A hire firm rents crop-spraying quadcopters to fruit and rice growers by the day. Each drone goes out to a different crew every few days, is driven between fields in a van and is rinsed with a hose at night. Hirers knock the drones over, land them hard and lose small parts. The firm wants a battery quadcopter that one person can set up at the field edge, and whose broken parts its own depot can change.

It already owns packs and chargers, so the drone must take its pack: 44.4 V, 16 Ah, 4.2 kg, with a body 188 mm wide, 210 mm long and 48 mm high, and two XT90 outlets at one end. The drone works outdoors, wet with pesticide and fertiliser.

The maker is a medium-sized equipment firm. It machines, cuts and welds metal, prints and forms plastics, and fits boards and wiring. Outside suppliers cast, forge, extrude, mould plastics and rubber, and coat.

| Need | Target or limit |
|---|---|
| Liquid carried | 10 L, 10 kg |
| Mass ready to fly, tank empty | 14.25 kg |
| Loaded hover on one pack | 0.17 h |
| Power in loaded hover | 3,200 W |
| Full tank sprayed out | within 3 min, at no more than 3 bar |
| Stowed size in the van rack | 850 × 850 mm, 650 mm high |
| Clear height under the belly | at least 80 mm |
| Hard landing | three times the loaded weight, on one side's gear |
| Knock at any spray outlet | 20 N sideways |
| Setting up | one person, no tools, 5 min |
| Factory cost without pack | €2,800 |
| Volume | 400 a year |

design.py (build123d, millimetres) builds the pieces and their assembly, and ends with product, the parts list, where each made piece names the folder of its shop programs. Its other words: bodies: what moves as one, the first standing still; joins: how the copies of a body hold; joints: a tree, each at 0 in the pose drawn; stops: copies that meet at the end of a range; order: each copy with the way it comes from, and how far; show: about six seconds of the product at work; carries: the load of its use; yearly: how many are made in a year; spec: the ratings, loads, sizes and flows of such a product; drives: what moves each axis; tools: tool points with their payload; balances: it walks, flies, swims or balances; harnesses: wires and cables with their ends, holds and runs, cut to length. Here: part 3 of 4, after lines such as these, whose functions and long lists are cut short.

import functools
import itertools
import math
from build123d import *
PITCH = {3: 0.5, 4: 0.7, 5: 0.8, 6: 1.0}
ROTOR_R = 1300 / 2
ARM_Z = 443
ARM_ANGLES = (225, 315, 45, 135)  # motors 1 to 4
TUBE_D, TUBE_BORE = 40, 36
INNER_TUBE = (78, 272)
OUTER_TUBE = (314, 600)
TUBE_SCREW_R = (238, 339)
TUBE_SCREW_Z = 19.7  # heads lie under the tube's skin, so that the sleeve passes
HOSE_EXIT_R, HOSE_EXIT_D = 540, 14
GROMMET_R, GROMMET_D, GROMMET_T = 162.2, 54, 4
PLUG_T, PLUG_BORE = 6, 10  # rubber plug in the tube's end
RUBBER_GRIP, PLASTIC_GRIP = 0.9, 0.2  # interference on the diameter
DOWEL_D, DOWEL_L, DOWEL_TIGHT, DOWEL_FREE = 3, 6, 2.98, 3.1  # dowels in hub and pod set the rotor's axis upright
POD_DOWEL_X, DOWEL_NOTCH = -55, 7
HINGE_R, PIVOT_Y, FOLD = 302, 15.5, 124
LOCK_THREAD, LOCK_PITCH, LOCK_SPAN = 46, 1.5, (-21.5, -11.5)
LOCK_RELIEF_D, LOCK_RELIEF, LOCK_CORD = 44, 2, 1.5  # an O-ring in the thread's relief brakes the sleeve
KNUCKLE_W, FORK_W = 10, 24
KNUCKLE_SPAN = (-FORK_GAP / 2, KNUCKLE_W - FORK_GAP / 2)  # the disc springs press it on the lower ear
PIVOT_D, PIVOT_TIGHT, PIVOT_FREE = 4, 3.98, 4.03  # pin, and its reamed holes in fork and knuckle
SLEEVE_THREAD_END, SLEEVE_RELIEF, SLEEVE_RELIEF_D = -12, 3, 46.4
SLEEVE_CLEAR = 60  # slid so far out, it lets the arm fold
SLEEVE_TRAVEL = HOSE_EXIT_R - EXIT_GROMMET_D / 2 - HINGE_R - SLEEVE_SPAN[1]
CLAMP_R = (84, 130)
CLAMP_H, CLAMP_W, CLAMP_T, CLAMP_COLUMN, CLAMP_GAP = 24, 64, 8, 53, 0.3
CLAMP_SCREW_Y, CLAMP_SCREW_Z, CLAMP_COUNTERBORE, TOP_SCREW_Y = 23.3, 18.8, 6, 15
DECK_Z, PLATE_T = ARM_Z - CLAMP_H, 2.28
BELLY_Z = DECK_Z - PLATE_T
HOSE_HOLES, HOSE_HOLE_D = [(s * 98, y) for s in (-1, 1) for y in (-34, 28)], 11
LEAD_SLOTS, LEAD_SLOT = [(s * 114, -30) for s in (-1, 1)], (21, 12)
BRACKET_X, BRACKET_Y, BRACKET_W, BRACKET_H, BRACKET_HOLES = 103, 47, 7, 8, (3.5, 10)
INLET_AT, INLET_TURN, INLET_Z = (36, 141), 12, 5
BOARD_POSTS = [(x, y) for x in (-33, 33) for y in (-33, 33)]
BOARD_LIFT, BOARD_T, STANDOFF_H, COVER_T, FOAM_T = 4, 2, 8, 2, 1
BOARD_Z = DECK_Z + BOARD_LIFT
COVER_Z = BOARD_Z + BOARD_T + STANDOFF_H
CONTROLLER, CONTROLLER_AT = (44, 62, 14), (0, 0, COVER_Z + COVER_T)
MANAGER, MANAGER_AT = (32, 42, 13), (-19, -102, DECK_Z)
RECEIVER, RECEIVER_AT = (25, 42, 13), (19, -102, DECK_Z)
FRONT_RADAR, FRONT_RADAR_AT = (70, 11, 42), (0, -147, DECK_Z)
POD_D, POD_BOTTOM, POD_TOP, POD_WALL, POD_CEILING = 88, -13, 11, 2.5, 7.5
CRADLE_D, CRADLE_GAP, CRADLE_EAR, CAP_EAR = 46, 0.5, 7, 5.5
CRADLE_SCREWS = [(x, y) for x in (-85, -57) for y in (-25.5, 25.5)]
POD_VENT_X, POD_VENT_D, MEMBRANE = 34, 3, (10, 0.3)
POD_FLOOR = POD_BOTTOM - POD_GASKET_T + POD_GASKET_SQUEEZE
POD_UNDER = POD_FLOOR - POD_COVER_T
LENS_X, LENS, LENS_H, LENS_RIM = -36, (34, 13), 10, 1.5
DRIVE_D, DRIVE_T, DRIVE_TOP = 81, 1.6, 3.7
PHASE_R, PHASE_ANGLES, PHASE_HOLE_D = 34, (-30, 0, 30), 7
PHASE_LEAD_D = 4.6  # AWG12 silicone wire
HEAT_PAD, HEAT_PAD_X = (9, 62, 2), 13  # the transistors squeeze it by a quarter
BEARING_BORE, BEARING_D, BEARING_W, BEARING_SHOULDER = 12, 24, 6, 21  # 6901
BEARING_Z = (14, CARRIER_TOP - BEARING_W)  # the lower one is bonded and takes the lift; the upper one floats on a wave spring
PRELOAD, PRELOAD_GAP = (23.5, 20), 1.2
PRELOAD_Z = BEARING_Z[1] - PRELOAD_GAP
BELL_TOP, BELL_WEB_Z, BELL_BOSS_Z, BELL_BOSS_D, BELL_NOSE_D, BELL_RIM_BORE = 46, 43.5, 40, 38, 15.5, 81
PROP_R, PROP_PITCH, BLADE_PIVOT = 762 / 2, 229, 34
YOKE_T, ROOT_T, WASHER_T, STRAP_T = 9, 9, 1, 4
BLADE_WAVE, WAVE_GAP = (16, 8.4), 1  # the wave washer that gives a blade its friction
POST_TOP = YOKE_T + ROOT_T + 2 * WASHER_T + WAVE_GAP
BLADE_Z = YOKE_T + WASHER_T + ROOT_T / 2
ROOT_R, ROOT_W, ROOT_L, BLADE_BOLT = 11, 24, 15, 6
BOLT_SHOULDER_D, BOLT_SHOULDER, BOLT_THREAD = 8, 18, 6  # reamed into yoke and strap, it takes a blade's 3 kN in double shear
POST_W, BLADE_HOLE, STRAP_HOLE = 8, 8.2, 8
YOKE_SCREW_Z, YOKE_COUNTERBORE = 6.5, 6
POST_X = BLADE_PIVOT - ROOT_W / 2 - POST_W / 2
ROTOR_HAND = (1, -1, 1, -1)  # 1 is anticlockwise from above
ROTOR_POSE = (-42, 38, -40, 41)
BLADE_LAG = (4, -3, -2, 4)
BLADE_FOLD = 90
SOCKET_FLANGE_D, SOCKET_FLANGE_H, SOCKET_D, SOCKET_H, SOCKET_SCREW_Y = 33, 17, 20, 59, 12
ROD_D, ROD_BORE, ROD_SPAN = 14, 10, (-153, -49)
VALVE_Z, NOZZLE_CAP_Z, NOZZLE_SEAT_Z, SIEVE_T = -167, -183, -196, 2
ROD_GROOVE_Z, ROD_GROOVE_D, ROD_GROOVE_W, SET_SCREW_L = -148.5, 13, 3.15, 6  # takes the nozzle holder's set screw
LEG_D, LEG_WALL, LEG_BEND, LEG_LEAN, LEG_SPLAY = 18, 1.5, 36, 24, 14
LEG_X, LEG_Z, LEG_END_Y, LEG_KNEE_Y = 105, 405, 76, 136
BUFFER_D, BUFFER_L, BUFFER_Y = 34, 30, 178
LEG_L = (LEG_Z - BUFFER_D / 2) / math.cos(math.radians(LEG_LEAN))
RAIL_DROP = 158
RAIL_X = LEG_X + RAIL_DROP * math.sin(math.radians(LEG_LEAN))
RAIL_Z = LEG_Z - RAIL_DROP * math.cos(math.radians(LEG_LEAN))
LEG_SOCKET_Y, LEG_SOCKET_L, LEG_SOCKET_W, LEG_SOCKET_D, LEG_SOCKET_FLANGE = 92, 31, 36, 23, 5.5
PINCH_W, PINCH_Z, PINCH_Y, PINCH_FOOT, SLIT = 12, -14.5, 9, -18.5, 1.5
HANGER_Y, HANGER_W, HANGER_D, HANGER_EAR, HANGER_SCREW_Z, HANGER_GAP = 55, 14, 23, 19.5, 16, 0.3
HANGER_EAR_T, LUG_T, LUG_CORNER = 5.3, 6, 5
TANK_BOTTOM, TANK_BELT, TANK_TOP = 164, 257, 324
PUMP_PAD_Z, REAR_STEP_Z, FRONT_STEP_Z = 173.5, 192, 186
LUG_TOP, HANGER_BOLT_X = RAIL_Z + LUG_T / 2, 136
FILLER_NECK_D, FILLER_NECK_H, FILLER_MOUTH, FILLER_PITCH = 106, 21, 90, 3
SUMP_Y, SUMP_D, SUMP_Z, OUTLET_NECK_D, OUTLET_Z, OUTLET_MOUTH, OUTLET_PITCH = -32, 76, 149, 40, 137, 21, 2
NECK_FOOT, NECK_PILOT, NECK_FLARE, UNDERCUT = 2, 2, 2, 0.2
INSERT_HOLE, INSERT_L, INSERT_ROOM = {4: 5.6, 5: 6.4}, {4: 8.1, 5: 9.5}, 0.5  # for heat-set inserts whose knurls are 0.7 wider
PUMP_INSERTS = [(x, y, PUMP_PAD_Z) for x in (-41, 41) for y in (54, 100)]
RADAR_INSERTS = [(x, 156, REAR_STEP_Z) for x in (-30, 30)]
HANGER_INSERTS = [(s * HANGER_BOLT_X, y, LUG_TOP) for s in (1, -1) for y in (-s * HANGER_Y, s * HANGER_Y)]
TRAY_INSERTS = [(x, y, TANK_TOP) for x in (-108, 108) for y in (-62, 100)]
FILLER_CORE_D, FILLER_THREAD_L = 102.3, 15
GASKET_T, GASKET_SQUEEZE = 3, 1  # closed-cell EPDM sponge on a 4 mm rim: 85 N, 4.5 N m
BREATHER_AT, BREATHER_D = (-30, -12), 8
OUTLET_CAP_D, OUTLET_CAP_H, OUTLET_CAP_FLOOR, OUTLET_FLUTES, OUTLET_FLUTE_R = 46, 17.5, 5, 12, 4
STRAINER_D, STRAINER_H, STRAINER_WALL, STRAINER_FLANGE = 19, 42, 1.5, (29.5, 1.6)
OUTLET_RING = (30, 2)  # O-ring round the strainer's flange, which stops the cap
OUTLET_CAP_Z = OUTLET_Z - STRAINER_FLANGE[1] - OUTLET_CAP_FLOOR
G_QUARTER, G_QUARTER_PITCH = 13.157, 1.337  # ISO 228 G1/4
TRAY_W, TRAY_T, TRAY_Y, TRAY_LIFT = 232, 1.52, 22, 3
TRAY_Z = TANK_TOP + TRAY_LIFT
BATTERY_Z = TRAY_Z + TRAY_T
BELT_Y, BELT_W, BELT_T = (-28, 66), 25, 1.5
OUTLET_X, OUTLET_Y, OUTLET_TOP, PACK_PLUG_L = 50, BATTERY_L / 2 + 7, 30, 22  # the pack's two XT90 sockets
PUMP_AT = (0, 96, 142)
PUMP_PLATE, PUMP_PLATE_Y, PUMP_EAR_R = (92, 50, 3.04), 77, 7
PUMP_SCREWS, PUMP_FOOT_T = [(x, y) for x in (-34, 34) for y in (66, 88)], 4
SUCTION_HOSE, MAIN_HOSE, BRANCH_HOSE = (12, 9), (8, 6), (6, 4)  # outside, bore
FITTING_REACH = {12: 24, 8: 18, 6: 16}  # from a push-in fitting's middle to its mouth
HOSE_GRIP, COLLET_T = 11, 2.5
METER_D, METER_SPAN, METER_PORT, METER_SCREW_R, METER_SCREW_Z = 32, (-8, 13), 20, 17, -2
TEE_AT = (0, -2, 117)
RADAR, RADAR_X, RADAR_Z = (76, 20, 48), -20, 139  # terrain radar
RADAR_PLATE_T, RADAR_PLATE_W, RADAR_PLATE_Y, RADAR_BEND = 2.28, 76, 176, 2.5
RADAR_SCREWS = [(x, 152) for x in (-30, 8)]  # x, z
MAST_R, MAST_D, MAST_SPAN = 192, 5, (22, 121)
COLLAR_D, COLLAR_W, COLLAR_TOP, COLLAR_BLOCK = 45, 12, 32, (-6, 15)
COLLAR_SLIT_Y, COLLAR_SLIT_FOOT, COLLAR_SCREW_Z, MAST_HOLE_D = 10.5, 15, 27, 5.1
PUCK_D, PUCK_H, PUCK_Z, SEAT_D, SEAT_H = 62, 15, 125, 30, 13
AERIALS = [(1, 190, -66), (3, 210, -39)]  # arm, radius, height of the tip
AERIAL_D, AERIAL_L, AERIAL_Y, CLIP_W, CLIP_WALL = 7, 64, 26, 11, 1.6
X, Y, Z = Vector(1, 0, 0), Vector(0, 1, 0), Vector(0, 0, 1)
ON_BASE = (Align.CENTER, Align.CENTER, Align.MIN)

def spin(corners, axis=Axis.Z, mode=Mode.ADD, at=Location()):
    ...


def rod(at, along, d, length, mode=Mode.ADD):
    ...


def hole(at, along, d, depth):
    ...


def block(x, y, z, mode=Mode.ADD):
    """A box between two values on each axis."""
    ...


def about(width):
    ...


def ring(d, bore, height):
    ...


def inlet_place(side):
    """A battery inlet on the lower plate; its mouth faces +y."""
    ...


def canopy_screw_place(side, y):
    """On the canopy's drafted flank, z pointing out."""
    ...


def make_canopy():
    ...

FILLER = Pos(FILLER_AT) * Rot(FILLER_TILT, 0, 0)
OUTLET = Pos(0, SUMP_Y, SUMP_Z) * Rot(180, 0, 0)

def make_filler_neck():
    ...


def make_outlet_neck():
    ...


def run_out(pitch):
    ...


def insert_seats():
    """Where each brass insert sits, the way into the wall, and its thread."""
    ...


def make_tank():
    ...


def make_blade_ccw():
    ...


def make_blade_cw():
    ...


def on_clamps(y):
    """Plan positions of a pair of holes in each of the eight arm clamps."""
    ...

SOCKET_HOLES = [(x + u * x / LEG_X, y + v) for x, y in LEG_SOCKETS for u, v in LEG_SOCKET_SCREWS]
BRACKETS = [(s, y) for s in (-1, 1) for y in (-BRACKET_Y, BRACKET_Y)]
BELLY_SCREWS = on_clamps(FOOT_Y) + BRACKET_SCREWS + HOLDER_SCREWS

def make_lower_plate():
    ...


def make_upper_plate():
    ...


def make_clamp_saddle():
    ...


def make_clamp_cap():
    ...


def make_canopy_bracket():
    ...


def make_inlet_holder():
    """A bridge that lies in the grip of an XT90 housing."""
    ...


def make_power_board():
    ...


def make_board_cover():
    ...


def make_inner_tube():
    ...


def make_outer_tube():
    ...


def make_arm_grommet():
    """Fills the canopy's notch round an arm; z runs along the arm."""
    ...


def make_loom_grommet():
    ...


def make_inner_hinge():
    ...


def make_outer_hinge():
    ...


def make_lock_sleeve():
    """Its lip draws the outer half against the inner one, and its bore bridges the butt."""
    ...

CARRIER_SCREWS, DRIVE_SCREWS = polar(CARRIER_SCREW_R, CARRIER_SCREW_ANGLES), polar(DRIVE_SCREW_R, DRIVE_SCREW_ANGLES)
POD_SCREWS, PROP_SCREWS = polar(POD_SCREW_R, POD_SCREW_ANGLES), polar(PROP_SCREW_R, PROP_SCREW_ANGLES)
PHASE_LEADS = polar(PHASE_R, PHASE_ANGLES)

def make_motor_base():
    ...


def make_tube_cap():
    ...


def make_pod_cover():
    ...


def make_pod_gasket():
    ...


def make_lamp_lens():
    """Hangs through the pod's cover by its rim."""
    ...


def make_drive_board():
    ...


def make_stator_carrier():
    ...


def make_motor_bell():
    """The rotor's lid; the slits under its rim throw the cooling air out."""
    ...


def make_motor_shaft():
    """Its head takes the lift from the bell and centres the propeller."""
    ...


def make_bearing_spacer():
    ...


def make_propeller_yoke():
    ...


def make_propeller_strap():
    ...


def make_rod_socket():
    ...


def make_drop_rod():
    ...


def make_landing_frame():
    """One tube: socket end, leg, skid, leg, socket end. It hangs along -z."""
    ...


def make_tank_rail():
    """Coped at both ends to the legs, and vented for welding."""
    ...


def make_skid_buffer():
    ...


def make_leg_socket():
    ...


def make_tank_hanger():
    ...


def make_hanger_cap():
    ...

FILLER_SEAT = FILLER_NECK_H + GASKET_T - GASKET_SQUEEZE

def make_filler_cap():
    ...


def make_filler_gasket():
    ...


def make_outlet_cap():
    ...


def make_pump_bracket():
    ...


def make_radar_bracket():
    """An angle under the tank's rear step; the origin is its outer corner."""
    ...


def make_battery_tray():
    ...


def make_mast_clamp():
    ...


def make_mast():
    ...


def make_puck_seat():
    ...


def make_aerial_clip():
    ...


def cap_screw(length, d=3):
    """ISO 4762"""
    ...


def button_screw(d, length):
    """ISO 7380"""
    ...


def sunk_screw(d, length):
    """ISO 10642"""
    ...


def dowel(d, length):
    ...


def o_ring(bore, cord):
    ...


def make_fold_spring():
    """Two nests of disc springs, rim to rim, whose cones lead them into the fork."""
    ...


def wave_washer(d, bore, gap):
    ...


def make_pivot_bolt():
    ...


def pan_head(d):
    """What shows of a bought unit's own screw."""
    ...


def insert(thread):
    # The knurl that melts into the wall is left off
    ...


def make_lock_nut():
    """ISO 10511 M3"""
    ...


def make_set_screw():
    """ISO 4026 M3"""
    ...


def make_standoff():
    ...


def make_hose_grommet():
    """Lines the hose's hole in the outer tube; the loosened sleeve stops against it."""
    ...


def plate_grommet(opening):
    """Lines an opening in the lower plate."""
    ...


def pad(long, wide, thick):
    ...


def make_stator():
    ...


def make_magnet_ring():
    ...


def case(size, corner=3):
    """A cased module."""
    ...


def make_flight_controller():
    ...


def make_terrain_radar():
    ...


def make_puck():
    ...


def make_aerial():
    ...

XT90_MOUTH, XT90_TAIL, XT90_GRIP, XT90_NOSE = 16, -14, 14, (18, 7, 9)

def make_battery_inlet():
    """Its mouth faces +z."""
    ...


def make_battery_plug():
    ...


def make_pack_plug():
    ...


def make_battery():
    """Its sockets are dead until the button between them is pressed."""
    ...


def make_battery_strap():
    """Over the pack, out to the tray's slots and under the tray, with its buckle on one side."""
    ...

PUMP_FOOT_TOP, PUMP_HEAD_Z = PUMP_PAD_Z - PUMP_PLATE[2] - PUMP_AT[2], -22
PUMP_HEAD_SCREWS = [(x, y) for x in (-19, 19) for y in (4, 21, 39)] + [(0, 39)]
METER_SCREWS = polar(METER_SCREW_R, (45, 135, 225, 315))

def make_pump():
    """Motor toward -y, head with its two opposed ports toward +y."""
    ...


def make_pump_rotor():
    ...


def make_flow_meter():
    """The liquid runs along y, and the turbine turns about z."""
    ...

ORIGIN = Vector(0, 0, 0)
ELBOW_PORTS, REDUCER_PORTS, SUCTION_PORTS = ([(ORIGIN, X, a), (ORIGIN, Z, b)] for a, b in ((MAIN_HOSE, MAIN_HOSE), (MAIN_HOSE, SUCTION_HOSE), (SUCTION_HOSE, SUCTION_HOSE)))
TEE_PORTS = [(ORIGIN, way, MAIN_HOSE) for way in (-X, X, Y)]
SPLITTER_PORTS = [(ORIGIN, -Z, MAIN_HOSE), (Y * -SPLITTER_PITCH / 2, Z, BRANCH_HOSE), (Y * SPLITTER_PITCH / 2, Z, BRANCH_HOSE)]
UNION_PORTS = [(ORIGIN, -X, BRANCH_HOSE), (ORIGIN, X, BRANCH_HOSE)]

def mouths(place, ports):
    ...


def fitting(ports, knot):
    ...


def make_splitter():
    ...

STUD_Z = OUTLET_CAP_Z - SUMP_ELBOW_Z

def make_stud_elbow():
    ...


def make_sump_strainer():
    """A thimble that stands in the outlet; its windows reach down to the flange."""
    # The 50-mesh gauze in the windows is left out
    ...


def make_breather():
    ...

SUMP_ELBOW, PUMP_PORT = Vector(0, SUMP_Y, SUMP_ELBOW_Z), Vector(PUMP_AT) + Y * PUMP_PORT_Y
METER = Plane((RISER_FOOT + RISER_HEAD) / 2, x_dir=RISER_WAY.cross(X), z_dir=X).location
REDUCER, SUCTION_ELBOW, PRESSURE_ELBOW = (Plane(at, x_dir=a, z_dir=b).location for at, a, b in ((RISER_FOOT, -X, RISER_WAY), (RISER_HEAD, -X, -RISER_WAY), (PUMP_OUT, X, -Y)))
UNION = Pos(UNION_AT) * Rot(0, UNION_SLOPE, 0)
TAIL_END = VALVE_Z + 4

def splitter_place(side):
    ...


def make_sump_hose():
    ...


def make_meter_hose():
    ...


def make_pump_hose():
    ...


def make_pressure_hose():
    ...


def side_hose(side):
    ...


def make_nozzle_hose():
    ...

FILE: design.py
def make_nozzle_body():
    """Its anti-drip valve points to +x."""
    top = ROD_SPAN[0] + 9
    with BuildPart() as part:
        spin([(0, top), (9, top, 1), (9, top - 10), (8, top - 11), (8, NOZZLE_CAP_Z), (9, NOZZLE_CAP_Z), (9, NOZZLE_SEAT_Z + SIEVE_T), (0, NOZZLE_SEAT_Z + SIEVE_T)])
        spin([(0, 0), (7.5, 0), (7.5, 9), (12, 9), (12, 12), (15.5, 12, 1), (15.5, 27, 3), (9, 27), (8, 40, 1.5), (0, 40)], Axis.X, at=Pos(0, 0, VALVE_Z))
        with BuildSketch(Plane((12, 0, VALVE_Z), z_dir=X)):
            with PolarLocations(17.5, 8):
                Circle(3.5)
        extrude(amount=15, mode=Mode.SUBTRACT)
        rod((0, 0, ROD_GROOVE_Z), Y, 8, ROD_D / 2 + SET_SCREW_L)
        hole((0, 0, ROD_GROOVE_Z), Y, 3, ROD_D)
        hole((0, 0, ROD_SPAN[0]), Z, ROD_D - PLASTIC_GRIP, 10)
        hole((0, 0, TAIL_END), Z, BRANCH_HOSE[0], 20)
        hole((0, 0, TAIL_END), -Z, BRANCH_HOSE[1], 40)
    return part.part


def make_nozzle_cap():
    floor = NOZZLE_SEAT_Z - 2
    with BuildPart() as part:
        spin([(9, NOZZLE_CAP_Z), (13, NOZZLE_CAP_Z, 1), (13, floor + 3), (11, floor), (9.5, floor - 9, 1.5), (6, floor - 9), (6, floor), (9, floor)])
        with Locations((0, 0, NOZZLE_CAP_Z - 6)):
            with PolarLocations(13, 8):
                Box(3, 2.5, 10)
    return part.part


NOZZLE_TIP_Z, ORIFICE_D = NOZZLE_SEAT_Z - 14, 1.2


def make_nozzle_tip():
    with BuildPart() as part:
        spin([(2, NOZZLE_SEAT_Z), (7.5, NOZZLE_SEAT_Z), (7.5, NOZZLE_SEAT_Z - 2), (6, NOZZLE_SEAT_Z - 2), (6, NOZZLE_TIP_Z, 2.5), (ORIFICE_D / 2, NOZZLE_TIP_Z),
              (ORIFICE_D / 2, NOZZLE_TIP_Z + 2), (2, NOZZLE_TIP_Z + 4)])
        block(about(14), about(1.5), (NOZZLE_TIP_Z, NOZZLE_TIP_Z + 1.2), Mode.SUBTRACT)
    return part.part


# ---------------------------------------------------------------- places

DOWN = Rot(180, 0, 0)
ARMS = [Pos(0, 0, ARM_Z) * Rot(0, 0, angle) for angle in ARM_ANGLES]
CLAMPS = [arm * Pos(r, 0, 0) for arm in ARMS for r in CLAMP_R]
HINGES = [arm * Pos(HINGE_R, 0, 0) for arm in ARMS]
PODS = [arm * Pos(ROTOR_R, 0, 0) for arm in ARMS]
ROTORS = [Pos(pod.position) * Rot(0, 0, angle) for pod, angle in zip(PODS, ROTOR_POSE)]
HUBS = [rotor * Pos(0, 0, BELL_TOP) for rotor in ROTORS]
PIVOTS = [hub * Rot(0, 0, half) * Pos(BLADE_PIVOT, 0, 0) for hub in HUBS for half in (0, 180)]
LAGS = [way * lag for lag in BLADE_LAG for way in (1, -1)]
BLADES = [pivot * Pos(0, 0, BLADE_Z) * Rot(0, 0, lag) for pivot, lag in zip(PIVOTS, LAGS)]
NOZZLES = [Pos(pod.position) * Rot(0, 0, 0 if pod.position.X > 0 else 180) for pod in PODS]
SIDES = [Rot(0, 0, 0), Rot(0, 0, 180)]
GEARS = [side * Pos(LEG_X, 0, LEG_Z) * Rot(0, -LEG_LEAN, 0) for side in SIDES]
SOCKETS = [side * Pos(LEG_X, y, LEG_Z) for side in SIDES for y in (-LEG_SOCKET_Y, LEG_SOCKET_Y)]
HANGERS = [side * Pos(RAIL_X, y, RAIL_Z) for side in SIDES for y in (-HANGER_Y, HANGER_Y)]
DECK = Pos(0, 0, DECK_Z)
INLETS = [DECK * inlet_place(side) * Plane((0, 0, INLET_Z), x_dir=-X, z_dir=Y).location for side in (-1, 1)]
OUTLETS = [Pos(side * OUTLET_X, TRAY_Y + OUTLET_Y, BATTERY_Z + OUTLET_TOP) for side in (-1, 1)]
FILLER_CAP = FILLER * Pos(0, 0, FILLER_SEAT)
SPLITTERS = [splitter_place(side) for side in (-1, 1)]
MAST = ARMS[0] * Pos(MAST_R, 0, 0)
CLIPS = [ARMS[arm] * Pos(r, 0, 0) for arm, r, _ in AERIALS]
ON_FOAM = Pos(0, 0, FOAM_T)
FOAM_PADS = [Pos(at) * Pos(x, 0, 0) for at, apart in ((CONTROLLER_AT, 14), (MANAGER_AT, 8), (RECEIVER_AT, 6)) for x in (-apart, apart)] + [Pos(FRONT_RADAR_AT) * Rot(0, 0, 90)]
RADAR_AT = (RADAR_X, RADAR_PLATE_Y + RADAR[1] / 2, RADAR_Z)


def copies(piece, places, *within):
    """One copy at each place, or one at each of the places within it."""
    return [place * inner * piece for place in places for inner in within or [Location()]]


def spots(points, z, turn=Location()):
    return [Pos(p[0], p[1], z) * turn for p in points]


if __name__ == "__main__":
    collet_12, collet_8, collet_6 = (ring(d + 6.5, d, COLLET_T) for d in FITTING_REACH)
    assembly = Compound(children=[
        Pos(0, 0, BELLY_Z) * make_lower_plate(),  # Lower plate-1
        Pos(0, 0, ARM_Z + CLAMP_H) * make_upper_plate(),  # Upper plate-1
        *copies(plate_grommet(Circle(HOSE_HOLE_D / 2)), spots(HOSE_HOLES, BELLY_Z)),  # Round grommet
        *copies(plate_grommet(SlotOverall(*LEAD_SLOT, rotation=90)), spots(LEAD_SLOTS, BELLY_Z)),  # Oval grommet
        *copies(make_clamp_saddle(), CLAMPS),  # Clamp saddle
        *copies(dowel(DOWEL_D, DOWEL_L), CLAMPS[::2], Pos(0, 0, -CLAMP_H)),  # Arm dowel
        *copies(make_clamp_cap(), CLAMPS),  # Clamp cap
        *copies(cap_screw(25), CLAMPS, Pos(0, -CLAMP_SCREW_Y, CLAMP_SCREW_Z), Pos(0, CLAMP_SCREW_Y, CLAMP_SCREW_Z)),  # Clamp screw
        *copies(button_screw(3, 8), spots(BELLY_SCREWS, BELLY_Z, DOWN)),  # Belly screw
        *copies(button_screw(3, 8), spots(on_clamps(TOP_SCREW_Y), ARM_Z + CLAMP_H + PLATE_T)),  # Upper plate screw
        DECK * make_canopy(),  # Canopy-1
        *copies(make_canopy_bracket(), [DECK * Pos(s * BRACKET_X, y, 0) * Rot(0, 0, 90 - 90 * s) for s, y in BRACKETS]),  # Canopy bracket
        *copies(button_screw(3, 6), [DECK * canopy_screw_place(s, y).location for s, y in BRACKETS]),  # Canopy screw
        *copies(make_inlet_holder(), [DECK * inlet_place(s) for s in (-1, 1)]),  # Inlet holder
        *copies(make_battery_inlet(), INLETS),  # Battery inlet
        Pos(0, 0, BOARD_Z) * make_power_board(),  # Power board-1
        *copies(ring(7, 3.2, BOARD_LIFT), spots(BOARD_POSTS, DECK_Z)),  # Board spacer
        *copies(make_standoff(), spots(BOARD_POSTS, BOARD_Z + BOARD_T)),  # Standoff
        *copies(button_screw(3, 12), spots(BOARD_POSTS, BELLY_Z, DOWN)),  # Power board screw
        Pos(0, 0, COVER_Z) * make_board_cover(),  # Board cover-1
        *copies(button_screw(3, 5), spots(BOARD_POSTS, COVER_Z + COVER_T)),  # Board cover screw
        *copies(pad(9, 36, FOAM_T), FOAM_PADS),  # Foam pad
        Pos(CONTROLLER_AT) * ON_FOAM * make_flight_controller(),  # Flight controller-1
        Pos(MANAGER_AT) * ON_FOAM * case(MANAGER),  # Power manager-1
        Pos(RECEIVER_AT) * ON_FOAM * case(RECEIVER),  # Receiver-1
        Pos(FRONT_RADAR_AT) * ON_FOAM * case(FRONT_RADAR),  # Obstacle radar-1

        *copies(make_inner_tube(), ARMS, Pos(INNER_TUBE[0], 0, 0)),  # Inner tube
        *copies(make_arm_grommet(), ARMS, Plane.YZ.offset(GROMMET_R).location),  # Arm grommet
        *copies(make_inner_hinge(), HINGES),  # Inner hinge
        *copies(make_outer_hinge(), HINGES),  # Outer hinge
        *copies(dowel(PIVOT_D, FORK_W), HINGES, Pos(0, PIVOT_Y, -FORK_W / 2)),  # Hinge pin
        *copies(make_fold_spring(), HINGES, Pos(0, PIVOT_Y, KNUCKLE_SPAN[1])),  # Fold spring
        *copies(o_ring(LOCK_RELIEF_D, LOCK_CORD), HINGES, Plane.YZ.offset(LOCK_SPAN[0] - LOCK_RELIEF / 2).location),  # Sleeve O-ring
        *copies(make_lock_sleeve(), HINGES),  # Lock sleeve
        *copies(make_outer_tube(), ARMS, Pos(OUTER_TUBE[0], 0, 0)),  # Outer tube
        *copies(sunk_screw(3, 5), ARMS, *[Rot(a, 0, 0) * Pos(TUBE_SCREW_R[0], 0, TUBE_SCREW_Z) for a in (0, 180)]),  # Inner tube screw
        *copies(sunk_screw(3, 5), ARMS, *[Rot(a, 0, 0) * Pos(TUBE_SCREW_R[1], 0, TUBE_SCREW_Z) for a in (0, 180)]),  # Outer tube screw
        *copies(make_hose_grommet(), ARMS, Pos(HOSE_EXIT_R, 0, 0)),  # Hose grommet
        *copies(make_loom_grommet(), ARMS, Plane.YZ.offset(OUTER_TUBE[1] - PLUG_T).location),  # Loom grommet

        *copies(make_motor_base(), PODS),  # Motor base
        *copies(dowel(DOWEL_D, DOWEL_L), PODS, Pos(POD_DOWEL_X, 0, -TUBE_BORE / 2 - RUBBER_GRIP / 2) * DOWN),  # Pod dowel
        *copies(ring(PHASE_HOLE_D + RUBBER_GRIP / 2, PHASE_LEAD_D, POD_TOP - POD_CEILING), PODS, *spots(PHASE_LEADS, POD_CEILING)),  # Phase seal
        *copies(make_tube_cap(), PODS),  # Tube cap
        *copies(cap_screw(12), PODS, *spots(CRADLE_SCREWS, CAP_EAR)),  # Tube cap screw
        *copies(make_stator_carrier(), PODS),  # Stator carrier
        *copies(sunk_screw(4, 10), PODS, *spots(CARRIER_SCREWS, POD_CEILING, DOWN)),  # Carrier screw
        *copies(make_stator(), PODS),  # Motor stator
        *copies(ring(BEARING_D, 16.2, BEARING_W), PODS, *[Pos(0, 0, z) for z in BEARING_Z]),  # Bearing outer ring
        *copies(ring(15.8, BEARING_BORE, BEARING_W), PODS, *[Pos(0, 0, z) for z in BEARING_Z]),  # Bearing inner ring
        *copies(make_bearing_spacer(), PODS, Pos(0, 0, BEARING_Z[0] + BEARING_W)),  # Bearing spacer
        *copies(wave_washer(*PRELOAD, PRELOAD_GAP), PODS, Pos(0, 0, PRELOAD_Z)),  # Bearing spring
        *copies(make_motor_bell(), ROTORS),  # Motor bell
        *copies(make_magnet_ring(), ROTORS),  # Rotor magnet ring
        *copies(make_motor_shaft(), ROTORS),  # Motor shaft
        *copies(ring(15, 5.3, 1.2), PODS, Pos(0, 0, BEARING_Z[0]) * DOWN),  # Shaft washer
        *copies(button_screw(5, 10), PODS, Pos(0, 0, BEARING_Z[0] - 1.2) * DOWN),  # Shaft screw, thread lock
        *copies(pad(*HEAT_PAD), PODS, Pos(HEAT_PAD_X, 0, POD_CEILING) * DOWN),  # Thermal pad
        *copies(make_drive_board(), PODS, Pos(0, 0, DRIVE_TOP - DRIVE_T)),  # Drive board
        *copies(button_screw(3, 5), PODS, *spots(DRIVE_SCREWS, DRIVE_TOP - DRIVE_T, DOWN)),  # Drive board screw
        *copies(make_pod_cover(), PODS, Pos(0, 0, POD_UNDER)),  # Pod cover
        *copies(make_pod_gasket(), PODS, Pos(0, 0, POD_FLOOR)),  # Pod gasket
        *copies(Cylinder(MEMBRANE[0] / 2, MEMBRANE[1], align=ON_BASE), PODS, Pos(POD_VENT_X, 0, POD_FLOOR)),  # Pod vent
        *copies(button_screw(3, 8), PODS, *spots(POD_SCREWS, POD_UNDER, DOWN)),  # Pod cover screw
        *copies(make_lamp_lens(), PODS, Pos(LENS_X, 0, POD_FLOOR)),  # Lamp lens

        *copies(make_propeller_yoke(), HUBS),  # Propeller yoke
        *copies(cap_screw(12), HUBS, *spots(PROP_SCREWS, YOKE_SCREW_Z)),  # Yoke screw, thread lock
        *copies(make_propeller_strap(), HUBS, Pos(0, 0, POST_TOP)),  # Propeller strap
        *copies(button_screw(3, 10), HUBS, Pos(-POST_X, 0, POST_TOP + STRAP_T), Pos(POST_X, 0, POST_TOP + STRAP_T)),  # Strap screw
        *copies(make_blade_ccw(), BLADES[0:2] + BLADES[4:6]),  # Blade CCW
        *copies(make_blade_cw(), BLADES[2:4] + BLADES[6:8]),  # Blade CW

        *copies(ring(20, BLADE_HOLE, WASHER_T), PIVOTS, Pos(0, 0, YOKE_T), Pos(0, 0, BLADE_Z + ROOT_T / 2)),  # Friction washer
        *copies(wave_washer(*BLADE_WAVE, WAVE_GAP), PIVOTS, Pos(0, 0, POST_TOP - WAVE_GAP)),  # Blade wave washer
        *copies(make_pivot_bolt(), PIVOTS, Pos(0, 0, POST_TOP + STRAP_T)),  # Pivot bolt

        *copies(make_rod_socket(), PODS, Pos(0, 0, POD_UNDER)),  # Rod socket
        *copies(button_screw(3, 8), PODS, Pos(0, -SOCKET_SCREW_Y, POD_FLOOR), Pos(0, SOCKET_SCREW_Y, POD_FLOOR)),  # Rod socket screw
        *copies(make_drop_rod(), PODS),  # Drop rod
        *copies(make_nozzle_body(), NOZZLES),  # Nozzle body
        *copies(make_set_screw(), NOZZLES, Plane((0, ROD_GROOVE_D / 2 + SET_SCREW_L, ROD_GROOVE_Z), z_dir=Y).location),  # Nozzle screw
        *copies(ring(18, 4, SIEVE_T), NOZZLES, Pos(0, 0, NOZZLE_SEAT_Z)),  # Nozzle strainer
        *copies(make_nozzle_tip(), NOZZLES),  # Nozzle tip
        *copies(make_nozzle_cap(), NOZZLES),  # Nozzle cap
        *copies(make_nozzle_hose(), PODS),  # Nozzle hose
        *copies(fitting(UNION_PORTS, (11, 9.5, 9.5)), PODS, UNION),  # Union
        *copies(collet_6, PODS, *mouths(UNION, UNION_PORTS)),  # Union collet

        *copies(make_landing_frame(), GEARS),  # Landing frame
        *copies(make_tank_rail(), GEARS, Pos(0, 0, -RAIL_DROP)),  # Tank rail
        *copies(make_skid_buffer(), GEARS, *[Plane((0, y, -LEG_L), x_dir=Z, z_dir=Y).location for y in (-BUFFER_Y, BUFFER_Y)]),  # Skid buffer
        *copies(make_leg_socket(), SOCKETS),  # Leg socket
        *copies(cap_screw(12), SOCKETS, *[Plane((PINCH_W / 2, y, PINCH_Z), z_dir=X).location for y in (-PINCH_Y, PINCH_Y)]),  # Pinch screw
        *copies(button_screw(3, 8), spots(SOCKET_HOLES, DECK_Z)),  # Leg socket screw

        make_tank(),  # Tank-1
        FILLER * make_filler_neck(),  # Filler neck-1
        OUTLET * make_outlet_neck(),  # Outlet neck-1
        *copies(insert(4), [Plane(at, z_dir=-way).location for at, way, thread in insert_seats() if thread == 4]),  # Small insert
        *copies(insert(5), [Plane(at, z_dir=-way).location for at, way, thread in insert_seats() if thread == 5]),  # Large insert
        *copies(make_tank_hanger(), HANGERS),  # Tank hanger
        *copies(make_hanger_cap(), HANGERS),  # Hanger cap
        *copies(button_screw(3, 10), HANGERS, *[Plane((HANGER_EAR_T, 0, z), z_dir=X).location for z in (-HANGER_SCREW_Z, HANGER_SCREW_Z)]),  # Hanger screw
        *copies(cap_screw(12, 5), spots(HANGER_INSERTS, LUG_TOP - LUG_T, DOWN)),  # Tank screw
        FILLER_CAP * make_filler_cap(),  # Filler cap-1
        FILLER_CAP * Pos(0, 0, -GASKET_T) * make_filler_gasket(),  # Filler gasket-1
        FILLER_CAP * Pos(*BREATHER_AT, 0) * make_breather(),  # Breather-1
        Pos(0, SUMP_Y, OUTLET_CAP_Z) * make_outlet_cap(),  # Outlet cap-1
        Pos(0, SUMP_Y, OUTLET_CAP_Z + OUTLET_CAP_FLOOR) * make_sump_strainer(),  # Sump strainer-1
        Pos(0, SUMP_Y, OUTLET_Z - STRAINER_FLANGE[1] / 2) * o_ring(*OUTLET_RING),  # Outlet gasket-1

        Pos(0, PUMP_PLATE_Y, PUMP_PAD_Z - PUMP_PLATE[2]) * make_pump_bracket(),  # Pump bracket-1
        *copies(button_screw(4, 8), spots(PUMP_INSERTS, PUMP_PAD_Z - PUMP_PLATE[2], DOWN) + spots(RADAR_INSERTS, REAR_STEP_Z - RADAR_PLATE_T, DOWN)),  # Bracket screw
        Pos(PUMP_AT) * make_pump(),  # Pump-1
        Pos(PUMP_AT) * make_pump_rotor(),  # Pump rotor-1
        *copies(pan_head(5.6), [Pos(PUMP_AT)], *spots(PUMP_HEAD_SCREWS, PUMP_HEAD_Z, DOWN)),  # Pump head screw
        *copies(sunk_screw(3, 12), spots(PUMP_SCREWS, PUMP_PAD_Z)),  # Pump screw
        *copies(make_lock_nut(), spots(PUMP_SCREWS, PUMP_AT[2] + PUMP_FOOT_TOP - PUMP_FOOT_T, DOWN)),  # Pump nut
        METER * make_flow_meter(),  # Flow meter-1
        *copies(pan_head(4.4), [METER], *spots(METER_SCREWS, METER_SCREW_Z, DOWN)),  # Flow meter screw
        Pos(SUMP_ELBOW) * make_stud_elbow(),  # Stud elbow-1
        *copies(collet_8, mouths(Pos(SUMP_ELBOW), ELBOW_PORTS[:1])),  # Stud elbow collet
        REDUCER * fitting(REDUCER_PORTS, (15, 15, 15)),  # Reducing elbow-1
        *copies(collet_8, mouths(REDUCER, REDUCER_PORTS[:1])),  # Reducer inlet collet
        *copies(collet_12, mouths(REDUCER, REDUCER_PORTS[1:])),  # Reducer outlet collet
        SUCTION_ELBOW * fitting(SUCTION_PORTS, (15, 15, 15)),  # Suction elbow-1
        *copies(collet_12, mouths(SUCTION_ELBOW, SUCTION_PORTS)),  # Suction elbow collet
        PRESSURE_ELBOW * fitting(ELBOW_PORTS, (13.5, 13.5, 13.5)),  # Elbow-1
        *copies(collet_8, mouths(PRESSURE_ELBOW, ELBOW_PORTS)),  # Elbow collet
        Pos(TEE_AT) * fitting(TEE_PORTS, (13.5, 13.5, 13.5)),  # Tee-1
        *copies(collet_8, mouths(Pos(TEE_AT), TEE_PORTS)),  # Tee collet
        *copies(make_splitter(), SPLITTERS),  # Splitter
        *copies(collet_8, [mouth for place in SPLITTERS for mouth in mouths(place, SPLITTER_PORTS[:1])]),  # Splitter inlet collet
        *copies(collet_6, [mouth for place in SPLITTERS for mouth in mouths(place, SPLITTER_PORTS[1:])]),  # Splitter outlet collet
        make_sump_hose(),  # Sump hose-1
        *copies(make_meter_hose(), [METER], *SIDES),  # Meter hose
        make_pump_hose(),  # Pump hose-1
        make_pressure_hose(),  # Pressure hose-1
        side_hose(-1),  # Left hose-1
        side_hose(1),  # Right hose-1

        Pos(0, RADAR_PLATE_Y, REAR_STEP_Z) * make_radar_bracket(),  # Radar bracket-1
        Pos(RADAR_AT) * make_terrain_radar(),  # Terrain radar-1
        *copies(button_screw(3, 8), [Plane((x, RADAR_PLATE_Y - RADAR_PLATE_T, z), z_dir=-Y).location for x, z in RADAR_SCREWS]),  # Radar screw
        MAST * make_mast_clamp(),  # Mast clamp-1
        MAST * Plane((0, COLLAR_BLOCK[1], COLLAR_SCREW_Z), z_dir=Y).location * button_screw(3, 10),  # Mast clamp screw-1
        MAST * Pos(0, 0, MAST_SPAN[0]) * make_mast(),  # Mast-1
        MAST * Pos(0, 0, PUCK_Z) * make_puck_seat(),  # Puck seat-1
        MAST * Pos(0, 0, PUCK_Z) * make_puck(),  # Navigation puck-1
        *copies(make_aerial_clip(), CLIPS),  # Aerial clip
        *copies(make_aerial(), [clip * Pos(0, AERIAL_Y, tip) for clip, (_, _, tip) in zip(CLIPS, AERIALS)]),  # Aerial

        Pos(0, TRAY_Y, TRAY_Z) * make_battery_tray(),  # Battery tray-1
        *copies(ring(14, 5.3, TRAY_LIFT), spots(TRAY_INSERTS, TANK_TOP)),  # Tray spacer
        *copies(button_screw(5, 12), spots(TRAY_INSERTS, BATTERY_Z)),  # Tray screw
        Pos(0, TRAY_Y, BATTERY_Z) * make_battery(),  # Battery-1
        *copies(make_battery_strap(), [Pos(0, y, BATTERY_Z) * side for y, side in zip(BELT_Y, SIDES)]),  # Battery strap
        *copies(make_pack_plug(), OUTLETS),  # Pack plug
        *copies(make_battery_plug(), INLETS, Pos(0, 0, XT90_MOUTH)),  # Battery plug
    ])


# ---------------------------------------------------------------- pieces

def made(name, material, finish, **more):
    return {name: {"folder": name.lower().replace(" ", "_"), "material": material, "finish": finish, **more}}


def bought(name, what, finish, material, grams, **more):
    return {name: {"bought": what, "finish": finish, "material": material, "grams": grams, **more}}


def standard(what, *names, finish="stainless steel"):
    return {name: {"bought": what, "finish": finish} for name in names}


def thread(male, d, pitch, start, end):
    return {"male": male, "d": d, "pitch": pitch, "from": list(start), "to": list(end)}


def push_in(name, what, grams, *collets, **more):
    unit = bought(name, what, "black plastic", "acetal (POM)", grams, **more)
    for collet in collets:
        unit |= bought(collet, what, "#1846c8 plastic", "acetal (POM)", 0.5)
    return unit


def point(place, x=0, y=0, z=0):
    return [round(v, 3) for v in (place * Pos(x, y, z)).position]


def way(place, x=0, y=0, z=0):
    return [round(v, 5) for v in (place * Pos(x, y, z)).position - place.position]


AL, AL7075 = "aluminium 6061-T6", "aluminium 7075-T6"
ARM_TUBE = "roll-wrapped 3K carbon fibre tube 40 x 36, ordered cut and drilled"
BLACK, HARD_BLACK, POWDER_BLACK, CARBON, NATURAL = "#19191c anodised", "#19191c hard anodised", "#19191c paint", "#1d1d20 plastic", "#f1f0ee plastic"
NOZZLE = "anti-drip nozzle holder with quarter-turn cap, strainer and 110-degree flat-fan tip"
MOTOR = "frameless brushless outrunner motor 8120, 36 slots, 40 magnets, 100 rpm/V 48 V 3000 W"
PUMP = "brushless motor 48 V 60 W with built-in driver and diaphragm pump head, 8 L/min"
FLOW_METER = "turbine flow meter 5 V, 0.3 to 10 L/min, Hall output, barbs for 9 mm bore"
HOSES = {"Sump hose": MAIN_HOSE, "Meter hose": SUCTION_HOSE, "Pump hose": SUCTION_HOSE, "Pressure hose": MAIN_HOSE, "Left hose": MAIN_HOSE, "Right hose": MAIN_HOSE}

PIECES = {
    **made("Lower plate", AL, BLACK), **made("Upper plate", AL, BLACK), **made("Board cover", "phenolic laminate", CARBON), **made("Battery tray", "aluminium 5052-H32", BLACK),
    **made("Clamp saddle", AL, BLACK), **made("Clamp cap", AL, BLACK), **made("Canopy bracket", AL, "aluminium"), **made("Inlet holder", AL, BLACK),
    **made("Canopy", "ASA", "#eef0f3 plastic"), **made("Power board", "FR4", "black plastic"), **made("Drive board", "FR4", "green plastic"),
    "Inner tube": {"bought": f"{ARM_TUBE}, {INNER_TUBE[1] - INNER_TUBE[0]} long", "finish": CARBON, "grams": 71},
    "Outer tube": {"bought": f"{ARM_TUBE}, {OUTER_TUBE[1] - OUTER_TUBE[0]} long", "finish": CARBON, "grams": 105},
    **made("Arm grommet", "rubber EPDM", "black rubber"), **made("Loom grommet", "rubber EPDM", "black rubber"), **made("Skid buffer", "rubber EPDM", "black rubber"),
    **made("Inner hinge", AL7075, HARD_BLACK, threads=[thread(True, LOCK_THREAD, LOCK_PITCH, X * LOCK_SPAN[1], X * LOCK_SPAN[0])]), **made("Outer hinge", AL7075, HARD_BLACK),
    **made("Lock sleeve", AL, HARD_BLACK, threads=[thread(False, LOCK_THREAD, LOCK_PITCH, X * LOCK_SPAN[0], X * SLEEVE_THREAD_END)]),
    **made("Motor base", AL, BLACK), **made("Tube cap", AL, BLACK), **made("Stator carrier", AL, BLACK), **made("Motor bell", AL, BLACK),
    **made("Motor shaft", "stainless steel 420", "stainless steel"), **made("Bearing spacer", "stainless steel 303", "stainless steel"),
    **made("Pod cover", "aluminium 5052-H32", BLACK), **made("Pod gasket", "foam", "black rubber"), **made("Lamp lens", "PC", "clear"),
    **made("Propeller yoke", AL7075, BLACK), **made("Propeller strap", AL7075, BLACK), **made("Blade CCW", "PPS-GF40", CARBON), **made("Blade CW", "PPS-GF40", CARBON),
    **made("Rod socket", AL, BLACK), **made("Drop rod", AL, BLACK),
    **made("Landing frame", AL, POWDER_BLACK), **made("Tank rail", AL, POWDER_BLACK), **made("Leg socket", AL, BLACK),
    **made("Tank", "HDPE", NATURAL), **made("Filler gasket", "foam", "black rubber"),
    **made("Filler neck", "HDPE", NATURAL, threads=[thread(True, FILLER_NECK_D, FILLER_PITCH, Z * FILLER_NECK_H, Z * NECK_FOOT)]),
    **made("Outlet neck", "HDPE", NATURAL, threads=[thread(True, OUTLET_NECK_D, OUTLET_PITCH, Z * (SUMP_Z - OUTLET_Z), Z * NECK_FOOT)]),
    **made("Filler cap", "PP", "#1270dc plastic", threads=[thread(False, FILLER_NECK_D, FILLER_PITCH, Z * -FILLER_THREAD_L, Z * -run_out(FILLER_PITCH))]),
    **made("Outlet cap", "PP", "white plastic", threads=[thread(False, OUTLET_NECK_D, OUTLET_PITCH, Z * OUTLET_CAP_H, Z * (OUTLET_CAP_FLOOR + run_out(OUTLET_PITCH)))]),
    **made("Tank hanger", AL, BLACK), **made("Hanger cap", AL, BLACK), **made("Pump bracket", "stainless steel 304", "stainless steel"), **made("Radar bracket", "aluminium 5052-H32", BLACK),
    **made("Mast clamp", AL, BLACK), **made("Mast", AL7075, BLACK), **made("Puck seat", AL, BLACK), **made("Aerial clip", "ASA", "black plastic"),

    # Every screw that ends in a metal thread is set with medium thread lock; those of canopy and radar, whose plastics it would crack, have a nylon patch
    **standard("ISO4762 M3x25", "Clamp screw"), **standard("ISO4762 M3x12", "Tube cap screw", "Yoke screw, thread lock", "Pinch screw"), **standard("ISO2338 3x6", "Arm dowel", "Pod dowel"),
    **standard("ISO7380 M3x5", "Board cover screw", "Drive board screw"), **standard("ISO7380 M3x6", "Canopy screw"),
    **standard("ISO7380 M3x8", "Belly screw", "Upper plate screw", "Pod cover screw", "Rod socket screw", "Radar screw", "Leg socket screw"),
    **standard("ISO7380 M3x10", "Strap screw", "Mast clamp screw", "Hanger screw"), **standard("ISO7380 M3x12", "Power board screw"), **standard("ISO7380 M4x8", "Bracket screw"),
    **standard("ISO7380 M5x10", "Shaft screw, thread lock"), **standard("ISO7380 M5x12", "Tray screw"), **standard("ISO4762 M5x12", "Tank screw"),
    **standard("ISO10642 M3x5", "Inner tube screw", "Outer tube screw"), **standard("ISO10642 M3x12", "Pump screw"), **standard("ISO10642 M4x10", "Carrier screw"),
    **standard("ISO10511 M3", "Pump nut"), **standard("ISO4026 M3x6", "Nozzle screw"),
    **standard("ORING 44x1.5", "Sleeve O-ring", finish="black rubber"), **standard("ORING 30x2", "Outlet gasket", finish="black rubber"),
    **bought("Small insert", "heat-set insert M4 x 8.1, knurl 6.3 for a 5.6 hole", "brass", "brass C360", 1, threads=[thread(False, 4, PITCH[4], ORIGIN, Z * -INSERT_L[4])]),
    **bought("Large insert", "heat-set insert M5 x 9.5, knurl 7.1 for a 6.4 hole", "brass", "brass C360", 1.4, threads=[thread(False, 5, PITCH[5], ORIGIN, Z * -INSERT_L[5])]),
    **standard("BEARING 6901", "Bearing outer ring", "Bearing inner ring"),
    **bought("Shaft washer", "DIN 9021 washer 5.3 x 15 x 1.2", "stainless steel", "stainless steel 304", 1.4),
    **bought("Hinge pin", "hardened stainless dowel pin ISO 8734 4 m6 x 24", "stainless steel", "stainless steel 420", 2.3),
    **bought("Fold spring", "stack of eight disc springs DIN 2093 A 8, nested in fours", "stainless steel", "stainless steel 301", 0.9),
    **bought("Bearing spring", "bearing preload wave washer 20 x 23.5 x 0.3, 2.5 free, 40 N", "stainless steel", "stainless steel 301", 0.3, flexible=True),
    **bought("Blade wave washer", "preload wave washer 8.4 x 16 x 0.3, 2.2 free, 60 N", "stainless steel", "stainless steel 301", 0.3, flexible=True),
    **bought("Pivot bolt", "low-head shoulder screw 8 x 18, M6, hardened stainless, thread lock", "stainless steel", "stainless steel 420", 10,
             threads=[thread(True, BLADE_BOLT, PITCH[BLADE_BOLT], Z * -BOLT_SHOULDER, Z * -(BOLT_SHOULDER + BOLT_THREAD))]),
    **bought("Friction washer", "acetal washer 8.2 x 20 x 1", "black plastic", "acetal (POM)", 0.4),
    **bought("Board spacer", f"nylon spacer 3.2 x 7 x {BOARD_LIFT}", "black plastic", "PA6", 0.1), **bought("Tray spacer", "nylon spacer 5.3 x 14 x 3", "black plastic", "PA6", 0.5),
    **bought("Standoff", "hexagon pillar M3 x 8, tapped through", "aluminium", AL, 0.4, threads=[thread(False, 3, PITCH[3], ORIGIN, Z * STANDOFF_H)]),
    **bought("Hose grommet", "open rubber grommet for a 14 mm hole in a 2 mm wall", "black rubber", "rubber EPDM", 0.6),
    **bought("Round grommet", "open rubber grommet for an 11 mm hole in a 2.3 mm panel", "black rubber", "rubber EPDM", 0.5),
    **bought("Oval grommet", "oval rubber grommet for a 21 x 12 slot in a 2.3 mm panel", "black rubber", "rubber EPDM", 0.9),
    **bought("Phase seal", "silicone single-wire seal for a 7 mm bore and 4.4 to 4.8 mm wire", "black rubber", "silicone", 0.1),
    **bought("Pod vent", "self-adhesive vent, ePTFE membrane on polyester, 10 mm, IP67", "white plastic", "PET", 0.03),
    **bought("Foam pad", "double-sided acrylic foam tape 9 x 36 x 1", "dark grey plastic", "foam", 0.2),
    **bought("Thermal pad", "silicone thermal pad 6 W/mK, self-adhesive", "grey rubber", "silicone", 2),

    **bought("Motor stator", MOTOR, "copper", "electrical steel M270-35A", 335),
    **bought("Rotor magnet ring", MOTOR, "black paint", "mild steel S235", 135),
    **bought("Battery", "lithium polymer battery pack 12S 44.4 V 16 Ah with protection, thermistor, on/off switch and two XT90-S female outlets", "#141416 plastic", "PC", 4200),
    **bought("Battery strap", "hook-and-loop strap 25 x 550", "black fabric", "fabric", 12),
    **bought("Battery inlet", "XT90 male connector", "#f2b01e plastic", "PA6", 8), **bought("Battery plug", "XT90-S anti-spark plug, female", "#f2a01e plastic", "PA6", 9),
    **bought("Pack plug", "XT90 plug, male", "#f2a01e plastic", "PA6", 8),
    **bought("Flight controller", "crop-spraying flight controller 5 V 2 W with gyroscopes, accelerometers and barometer, sealed case with vent membrane", "#26282b paint", AL, 60),
    **bought("Power manager", "power management unit, 11 to 60 V in, 5 V 3 A out, fused, IP67", "black plastic", "ABS", 30),
    **bought("Receiver", "2.4 GHz radio receiver 5 V 0.5 W, S.BUS, IP67", "#303034 plastic", "ABS", 15),
    **bought("Obstacle radar", "24 GHz obstacle radar 5 V 1.5 W, CAN, IP67", "black plastic", "PC", 45),
    **bought("Terrain radar", "24 GHz terrain radar 5 V 1.5 W, CAN, IP67", "black plastic", "PC", 85,
             threads=[thread(False, 3, PITCH[3], (x - RADAR_X, -RADAR[1] / 2, z - RADAR_Z), (x - RADAR_X, 8 - RADAR[1] / 2, z - RADAR_Z)) for x, z in RADAR_SCREWS]),
    **bought("Navigation puck", "GNSS receiver with compass 5 V 0.5 W", "white plastic", "ASA", 40), **bought("Aerial", "2.4 GHz sleeve dipole aerial", "black plastic", "TPU", 4),

    **bought("Pump", PUMP, "black plastic", "PA6-GF30", 260), **bought("Pump rotor", PUMP, "blackened steel", "mild steel S235", 70),
    **bought("Pump head screw", PUMP, "stainless steel", "stainless steel 304", 0.3),
    **bought("Flow meter", FLOW_METER, "white plastic", "acetal (POM)", 25), **bought("Flow meter screw", FLOW_METER, "stainless steel", "stainless steel 304", 0.15),
    **bought("Sump strainer", "flanged suction strainer 19 x 42, 50-mesh stainless gauze", "blue plastic", "PP", 4),
    **bought("Breather", "push-in tank breather valve", "white plastic", "PP", 2),
    **bought("Nozzle body", NOZZLE, "black plastic", "PP", 22, threads=[thread(False, 3, PITCH[3], (0, ROD_D / 2, ROD_GROOVE_Z), (0, ROD_D / 2 + SET_SCREW_L, ROD_GROOVE_Z))]),
    **bought("Nozzle cap", NOZZLE, "#e0201c plastic", "acetal (POM)", 6),
    **bought("Nozzle tip", NOZZLE, "#e8c020 plastic", "acetal (POM)", 2), **bought("Nozzle strainer", NOZZLE, "stainless steel", "stainless steel 304", 1),
    **push_in("Union", "push-in straight union for 6 mm hose", 4, "Union collet"), **push_in("Elbow", "push-in elbow for 8 mm hose", 7, "Elbow collet"),
    **push_in("Reducing elbow", "push-in elbow for 8 and 12 mm hose", 12, "Reducer inlet collet", "Reducer outlet collet"), **push_in("Suction elbow", "push-in elbow for 12 mm hose", 15, "Suction elbow collet"),
    **push_in("Tee", "push-in tee for 8 mm hose", 10, "Tee collet"), **push_in("Splitter", "push-in Y, one 8 mm to two 6 mm hoses", 9, "Splitter inlet collet", "Splitter outlet collet"),
    **push_in("Stud elbow", "push-in swivel stud elbow G1/4 for 8 mm hose", 18, "Stud elbow collet", threads=[thread(True, G_QUARTER, G_QUARTER_PITCH, Z * STUD_Z, Z * (STUD_Z + 6))]),
    **{name: {"bought": f"PU hose {d} x {bore}, cut as {name.lower()}", "finish": "#e6e9ec plastic", "material": "TPU", "tube": d} for name, (d, bore) in HOSES.items()},
    **bought("Nozzle hose", "PU hose 6 x 4", "#e6e9ec plastic", "TPU", 3, tube=BRANCH_HOSE[0]),
}


# ---------------------------------------------------------------- bodies, joins and joints

def every(name, count):
    return [f"{name}-{n + 1}" for n in range(count)]


def share(name, k, count):
    """The copies of unit k (from 1), where each unit has count of them."""
    return every(name, k * count)[-count:]


def each(k, *names):
    return [f"{name}-{k}" for name in names]


def blades_of(k):
    return share("Blade CCW" if ROTOR_HAND[k - 1] > 0 else "Blade CW", (k + 1) // 2, 2)


MOTORS = (1, 2, 3, 4)
NOZZLE_PARTS = ("Nozzle body", "Nozzle strainer", "Nozzle tip", "Nozzle cap")
SLEEVE_TURNS = 7  # to come off its thread
BODIES = {"frame": ["Lower plate-1"], "pump rotor": ["Pump rotor-1"], "filler cap": each(1, "Filler cap", "Filler gasket", "Breather")}
JOINS, JOINTS, STOPS, STOWED = [], [], [], {}
for k, hinge, pod in zip(MOTORS, HINGES, PODS):
    BODIES[f"arm {k}"] = (each(k, "Outer hinge", "Outer tube", "Loom grommet", "Hose grommet", "Motor base", "Tube cap", "Stator carrier", "Motor stator", "Thermal pad", "Drive board", "Pod cover",
                               "Pod dowel", "Bearing spring", "Pod gasket", "Pod vent", "Lamp lens", "Rod socket", "Drop rod", "Nozzle screw", "Nozzle hose", "Union", *NOZZLE_PARTS)
                          + [copy for name, count in (("Outer tube screw", 2), ("Tube cap screw", 4), ("Carrier screw", 4), ("Bearing outer ring", 2), ("Drive board screw", 3),
                                                      ("Phase seal", 3), ("Pod cover screw", 4), ("Rod socket screw", 2), ("Union collet", 2)) for copy in share(name, k, count)])
    BODIES[f"sleeve {k}"] = each(k, "Lock sleeve")
    BODIES[f"rotor {k}"] = (each(k, "Motor bell", "Rotor magnet ring", "Motor shaft", "Bearing spacer", "Shaft washer", "Shaft screw, thread lock", "Propeller yoke", "Propeller strap")
                            + [copy for name, count in (("Bearing inner ring", 2), ("Yoke screw, thread lock", 4), ("Strap screw", 2), ("Friction washer", 4), ("Blade wave washer", 2), ("Pivot bolt", 2))
                               for copy in share(name, k, count)])
    # The nozzle hose is gripped by a collet and sealed by an O-ring at each end
    JOINS += [[*each(k, a, b), how] for a, b, how in (
        ("Hinge pin", "Inner hinge", "press"), ("Inner hinge", "Inner tube", "glue"), ("Outer hinge", "Outer tube", "glue"), ("Arm grommet", "Inner tube", "press"), ("Loom grommet", "Outer tube", "press"),
        ("Motor base", "Outer tube", "clamp"), ("Tube cap", "Outer tube", "clamp"), ("Motor stator", "Stator carrier", "glue"), ("Rotor magnet ring", "Motor bell", "glue"), ("Motor shaft", "Motor bell", "press"),
        ("Thermal pad", "Motor base", "glue"), ("Lamp lens", "Pod cover", "glue"), ("Drop rod", "Rod socket", "glue"), ("Nozzle body", "Drop rod", "press"),
        ("Nozzle hose", "Nozzle body", "press"), ("Nozzle hose", "Union", "press"), ("Pod dowel", "Motor base", "press"), ("Pod vent", "Pod cover", "glue"),
        ("Loom grommet", "Motor base", "glue"))]  # with sealant, which also fills the loom where it passes
    JOINS += [[seal, f"Motor base-{k}", "press"] for seal in share("Phase seal", k, 3)] + [[f"Arm dowel-{k}", f"Clamp saddle-{2 * k - 1}", "press"]]
    JOINS += [[half, f"Inner tube-{k}", "clamp"] for half in share("Clamp saddle", k, 2) + share("Clamp cap", k, 2)]
    JOINS += [[f"Bearing outer ring-{2 * k - 1}", f"Stator carrier-{k}", "glue"]]  # retaining compound

    # To stow an arm, the yoke is turned across it and both blades are laid back along it
    across = (ARM_ANGLES[k - 1] + 90 - ROTOR_POSE[k - 1] + 180) % 360 - 180
    stowed = {f"sleeve {k}.slide": SLEEVE_CLEAR, f"rotor {k}": ROTOR_HAND[k - 1] * across}
    folds = []
    for letter, side, copy, pivot, lag, washer in zip("ab", (1, -1), blades_of(k), PIVOTS[2 * k - 2:], LAGS[2 * k - 2:], share("Friction washer", k, 4)[::2]):
        name, ends = f"blade {k}{letter}", [-BLADE_FOLD - lag, BLADE_FOLD - lag]
        BODIES[name] = [copy]
        folds.append({"name": name, "type": "hinge", "on": f"rotor {k}", "moves": name, "at": point(pivot, z=BLADE_Z), "axis": [0, 0, 1], "range": ends, "holds_by": [washer, copy]})
        STOPS += [{"joint": name, "at": end, "between": [copy, f"Propeller yoke-{k}"]} for end in ends]
        stowed[name] = side * BLADE_FOLD - lag
    STOWED |= stowed
    JOINTS += [
        {"name": f"fold {k}", "type": "hinge", "on": "frame", "moves": f"arm {k}", "at": point(hinge, y=PIVOT_Y), "axis": [0, 0, 1], "range": [0, FOLD], "after": stowed,
         "holds_by": each(k, "Fold spring", "Outer hinge")},  # over 1.1 N m of friction; the sleeve locks the open arm
        # The greased sleeve screws on the inner hinge for its first turns and then slides free on the outer tube
        {"name": f"sleeve {k}", "type": "turn-slide", "on": f"arm {k}", "moves": f"sleeve {k}", "at": point(hinge), "axis": way(hinge, x=1), "range": [0, SLEEVE_TRAVEL]},
        {"name": f"rotor {k}", "type": "hinge", "on": f"arm {k}", "moves": f"rotor {k}", "at": point(pod, z=BEARING_Z[1]), "axis": [0, 0, ROTOR_HAND[k - 1]]},
        *folds]
    STOPS += [{"joint": f"fold {k}", "at": end, "between": each(k, "Outer hinge", "Inner hinge")} for end in (0, FOLD)]
    STOPS += [{"joint": f"sleeve {k}.slide", "at": end, "between": each(k, "Lock sleeve", stop)} for end, stop in ((0, "Outer hinge"), (SLEEVE_TRAVEL, "Hose grommet"))]

JOINTS += [
    {"name": "pump", "type": "hinge", "on": "frame", "moves": "pump rotor", "at": list(PUMP_AT), "axis": [0, 1, 0]},
    {"name": "filler", "type": "screw", "on": "frame", "moves": "filler cap", "at": point(FILLER), "axis": way(FILLER, z=1), "pitch": FILLER_PITCH, "range": [0, 360 * 5], "comes_out": True}]

MODULES = ["Flight controller-1"] * 2 + ["Power manager-1"] * 2 + ["Receiver-1"] * 2 + ["Obstacle radar-1"]
JOINS += [[foam, other, "glue"] for n, (foam, module) in enumerate(zip(every("Foam pad", 7), MODULES)) for other in (module, "Board cover-1" if n < 2 else "Lower plate-1")]
JOINS += [[*each(n, "Tank rail", "Landing frame"), "weld"] for n in (1, 2)]  # TIG, all round
JOINS += [[f"{name}-{n}", f"{on}-{(n + 1) // 2}", how] for n in (1, 2, 3, 4)
          for name, on, how in (("Leg socket", "Landing frame", "clamp"), ("Skid buffer", "Landing frame", "glue"), ("Tank hanger", "Tank rail", "clamp"), ("Hanger cap", "Tank rail", "clamp"))]
JOINS += [[neck, "Tank-1", "weld"] for neck in each(1, "Filler neck", "Outlet neck")]  # spin-welded
JOINS += [[copy, "Tank-1", "press"] for copy in every("Small insert", 10) + every("Large insert", 8)]
# Hoses and stems are gripped by their fittings' collets and sealed by O-rings, and battery plugs by their spring contacts
JOINS += [[copy, f"{end}-1", "press"] for copy, *ends in (
    ("Sump hose-1", "Stud elbow", "Reducing elbow"), ("Meter hose-2", "Reducing elbow", "Flow meter"), ("Meter hose-1", "Flow meter", "Suction elbow"), ("Pump hose-1", "Suction elbow", "Pump"),
    ("Pressure hose-1", "Elbow", "Tee"), ("Left hose-1", "Tee", "Splitter"), ("Right hose-1", "Tee")) for end in ends]
JOINS += [["Right hose-1", "Splitter-2", "press"], ["Elbow-1", "Pump-1", "press"], ["Breather-1", "Filler cap-1", "snap"],
          ["Filler gasket-1", "Filler cap-1", "press"], ["Mast clamp-1", "Inner tube-1", "clamp"], ["Mast-1", "Mast clamp-1", "glue"], ["Mast-1", "Puck seat-1", "glue"],
          ["Navigation puck-1", "Puck seat-1", "glue"]]
for n, (arm, _, _) in enumerate(AERIALS, 1):
    JOINS += [[f"Aerial clip-{n}", f"Inner tube-{arm + 1}", "glue"], [*each(n, "Aerial", "Aerial clip"), "glue"], [f"Battery strap-{n}", "Battery-1", "tie"],
              [f"Pack plug-{n}", "Battery-1", "press"], [*each(n, "Battery plug", "Battery inlet"), "press"]]


# ---------------------------------------------------------------- order of assembly

def put(names, side=None, travel=30, **more):
    step = {"put": [names] if isinstance(names, str) else names, **more}
    return step if side is None else {**step, "from": list(side), "travel": travel}


def group(name, steps, *coming, **more):
    return [{"group": name, "steps": steps}, put("@" + name, *coming, **more)]


def gear_steps(n):
    gear, out = GEARS[n - 1], way(SIDES[n - 1], x=1)
    front, rear = share("Leg socket", n, 2)
    return [*group(f"landing gear {n}", [
        put(f"Landing frame-{n}"), put(f"Tank rail-{n}", path=[way(gear, z=-60), way(gear, x=40)]), put(share("Skid buffer", n, 2), way(gear, z=-1)),
        put(front, way(gear, y=1), 45), put(rear, way(gear, y=-1), 45), put(share("Pinch screw", n, 4), out)], out, 200),
        put(share("Hanger cap", n, 2), out), put(share("Hanger screw", n, 4), out)]


def pod_steps(k):
    lower, upper = zip(share("Bearing outer ring", k, 2), share("Bearing inner ring", k, 2))
    return [
        put(f"Stator carrier-{k}"), put(list(lower), -Z), put(each(k, "Bearing spacer", "Bearing spring"), Z), put(list(upper), Z), put(f"Motor stator-{k}", Z, 40),
        *group(f"bell {k}", [put(f"Motor bell-{k}"), put(f"Motor shaft-{k}", Z, 45), put(f"Rotor magnet ring-{k}", -Z)], Z, 45),
        put(f"Shaft washer-{k}", -Z), put(f"Shaft screw, thread lock-{k}", -Z),
        *group(f"base {k}", [put(f"Motor base-{k}"), put(f"Pod dowel-{k}", -Z), put(share("Phase seal", k, 3), Z), put(f"Loom grommet-{k}", Z, 45)], -Z), put(share("Carrier screw", k, 4), -Z, 40),
        put(f"Thermal pad-{k}", -Z, 40), put(f"Drive board-{k}", -Z, 40), put(share("Drive board screw", k, 3), -Z, 40)]


def nozzle_steps(k):
    pod = PODS[k - 1]
    return [
        *group(f"drop rod {k}", [
            put(f"Pod cover-{k}"), put(each(k, "Lamp lens", "Pod vent", "Pod gasket"), Z), put(f"Rod socket-{k}", -Z), put(share("Rod socket screw", k, 2), Z), put(f"Drop rod-{k}", -Z, 40)], -Z),
        put(share("Pod cover screw", k, 4), -Z, 160), put(each(k, *NOZZLE_PARTS), -Z), put(f"Nozzle screw-{k}", way(NOZZLES[k - 1], y=1)), put(f"Nozzle hose-{k}", in_place="threaded"),
        put([f"Union-{k}", *share("Union collet", k, 2)], way(pod * UNION, x=-1), 18)]
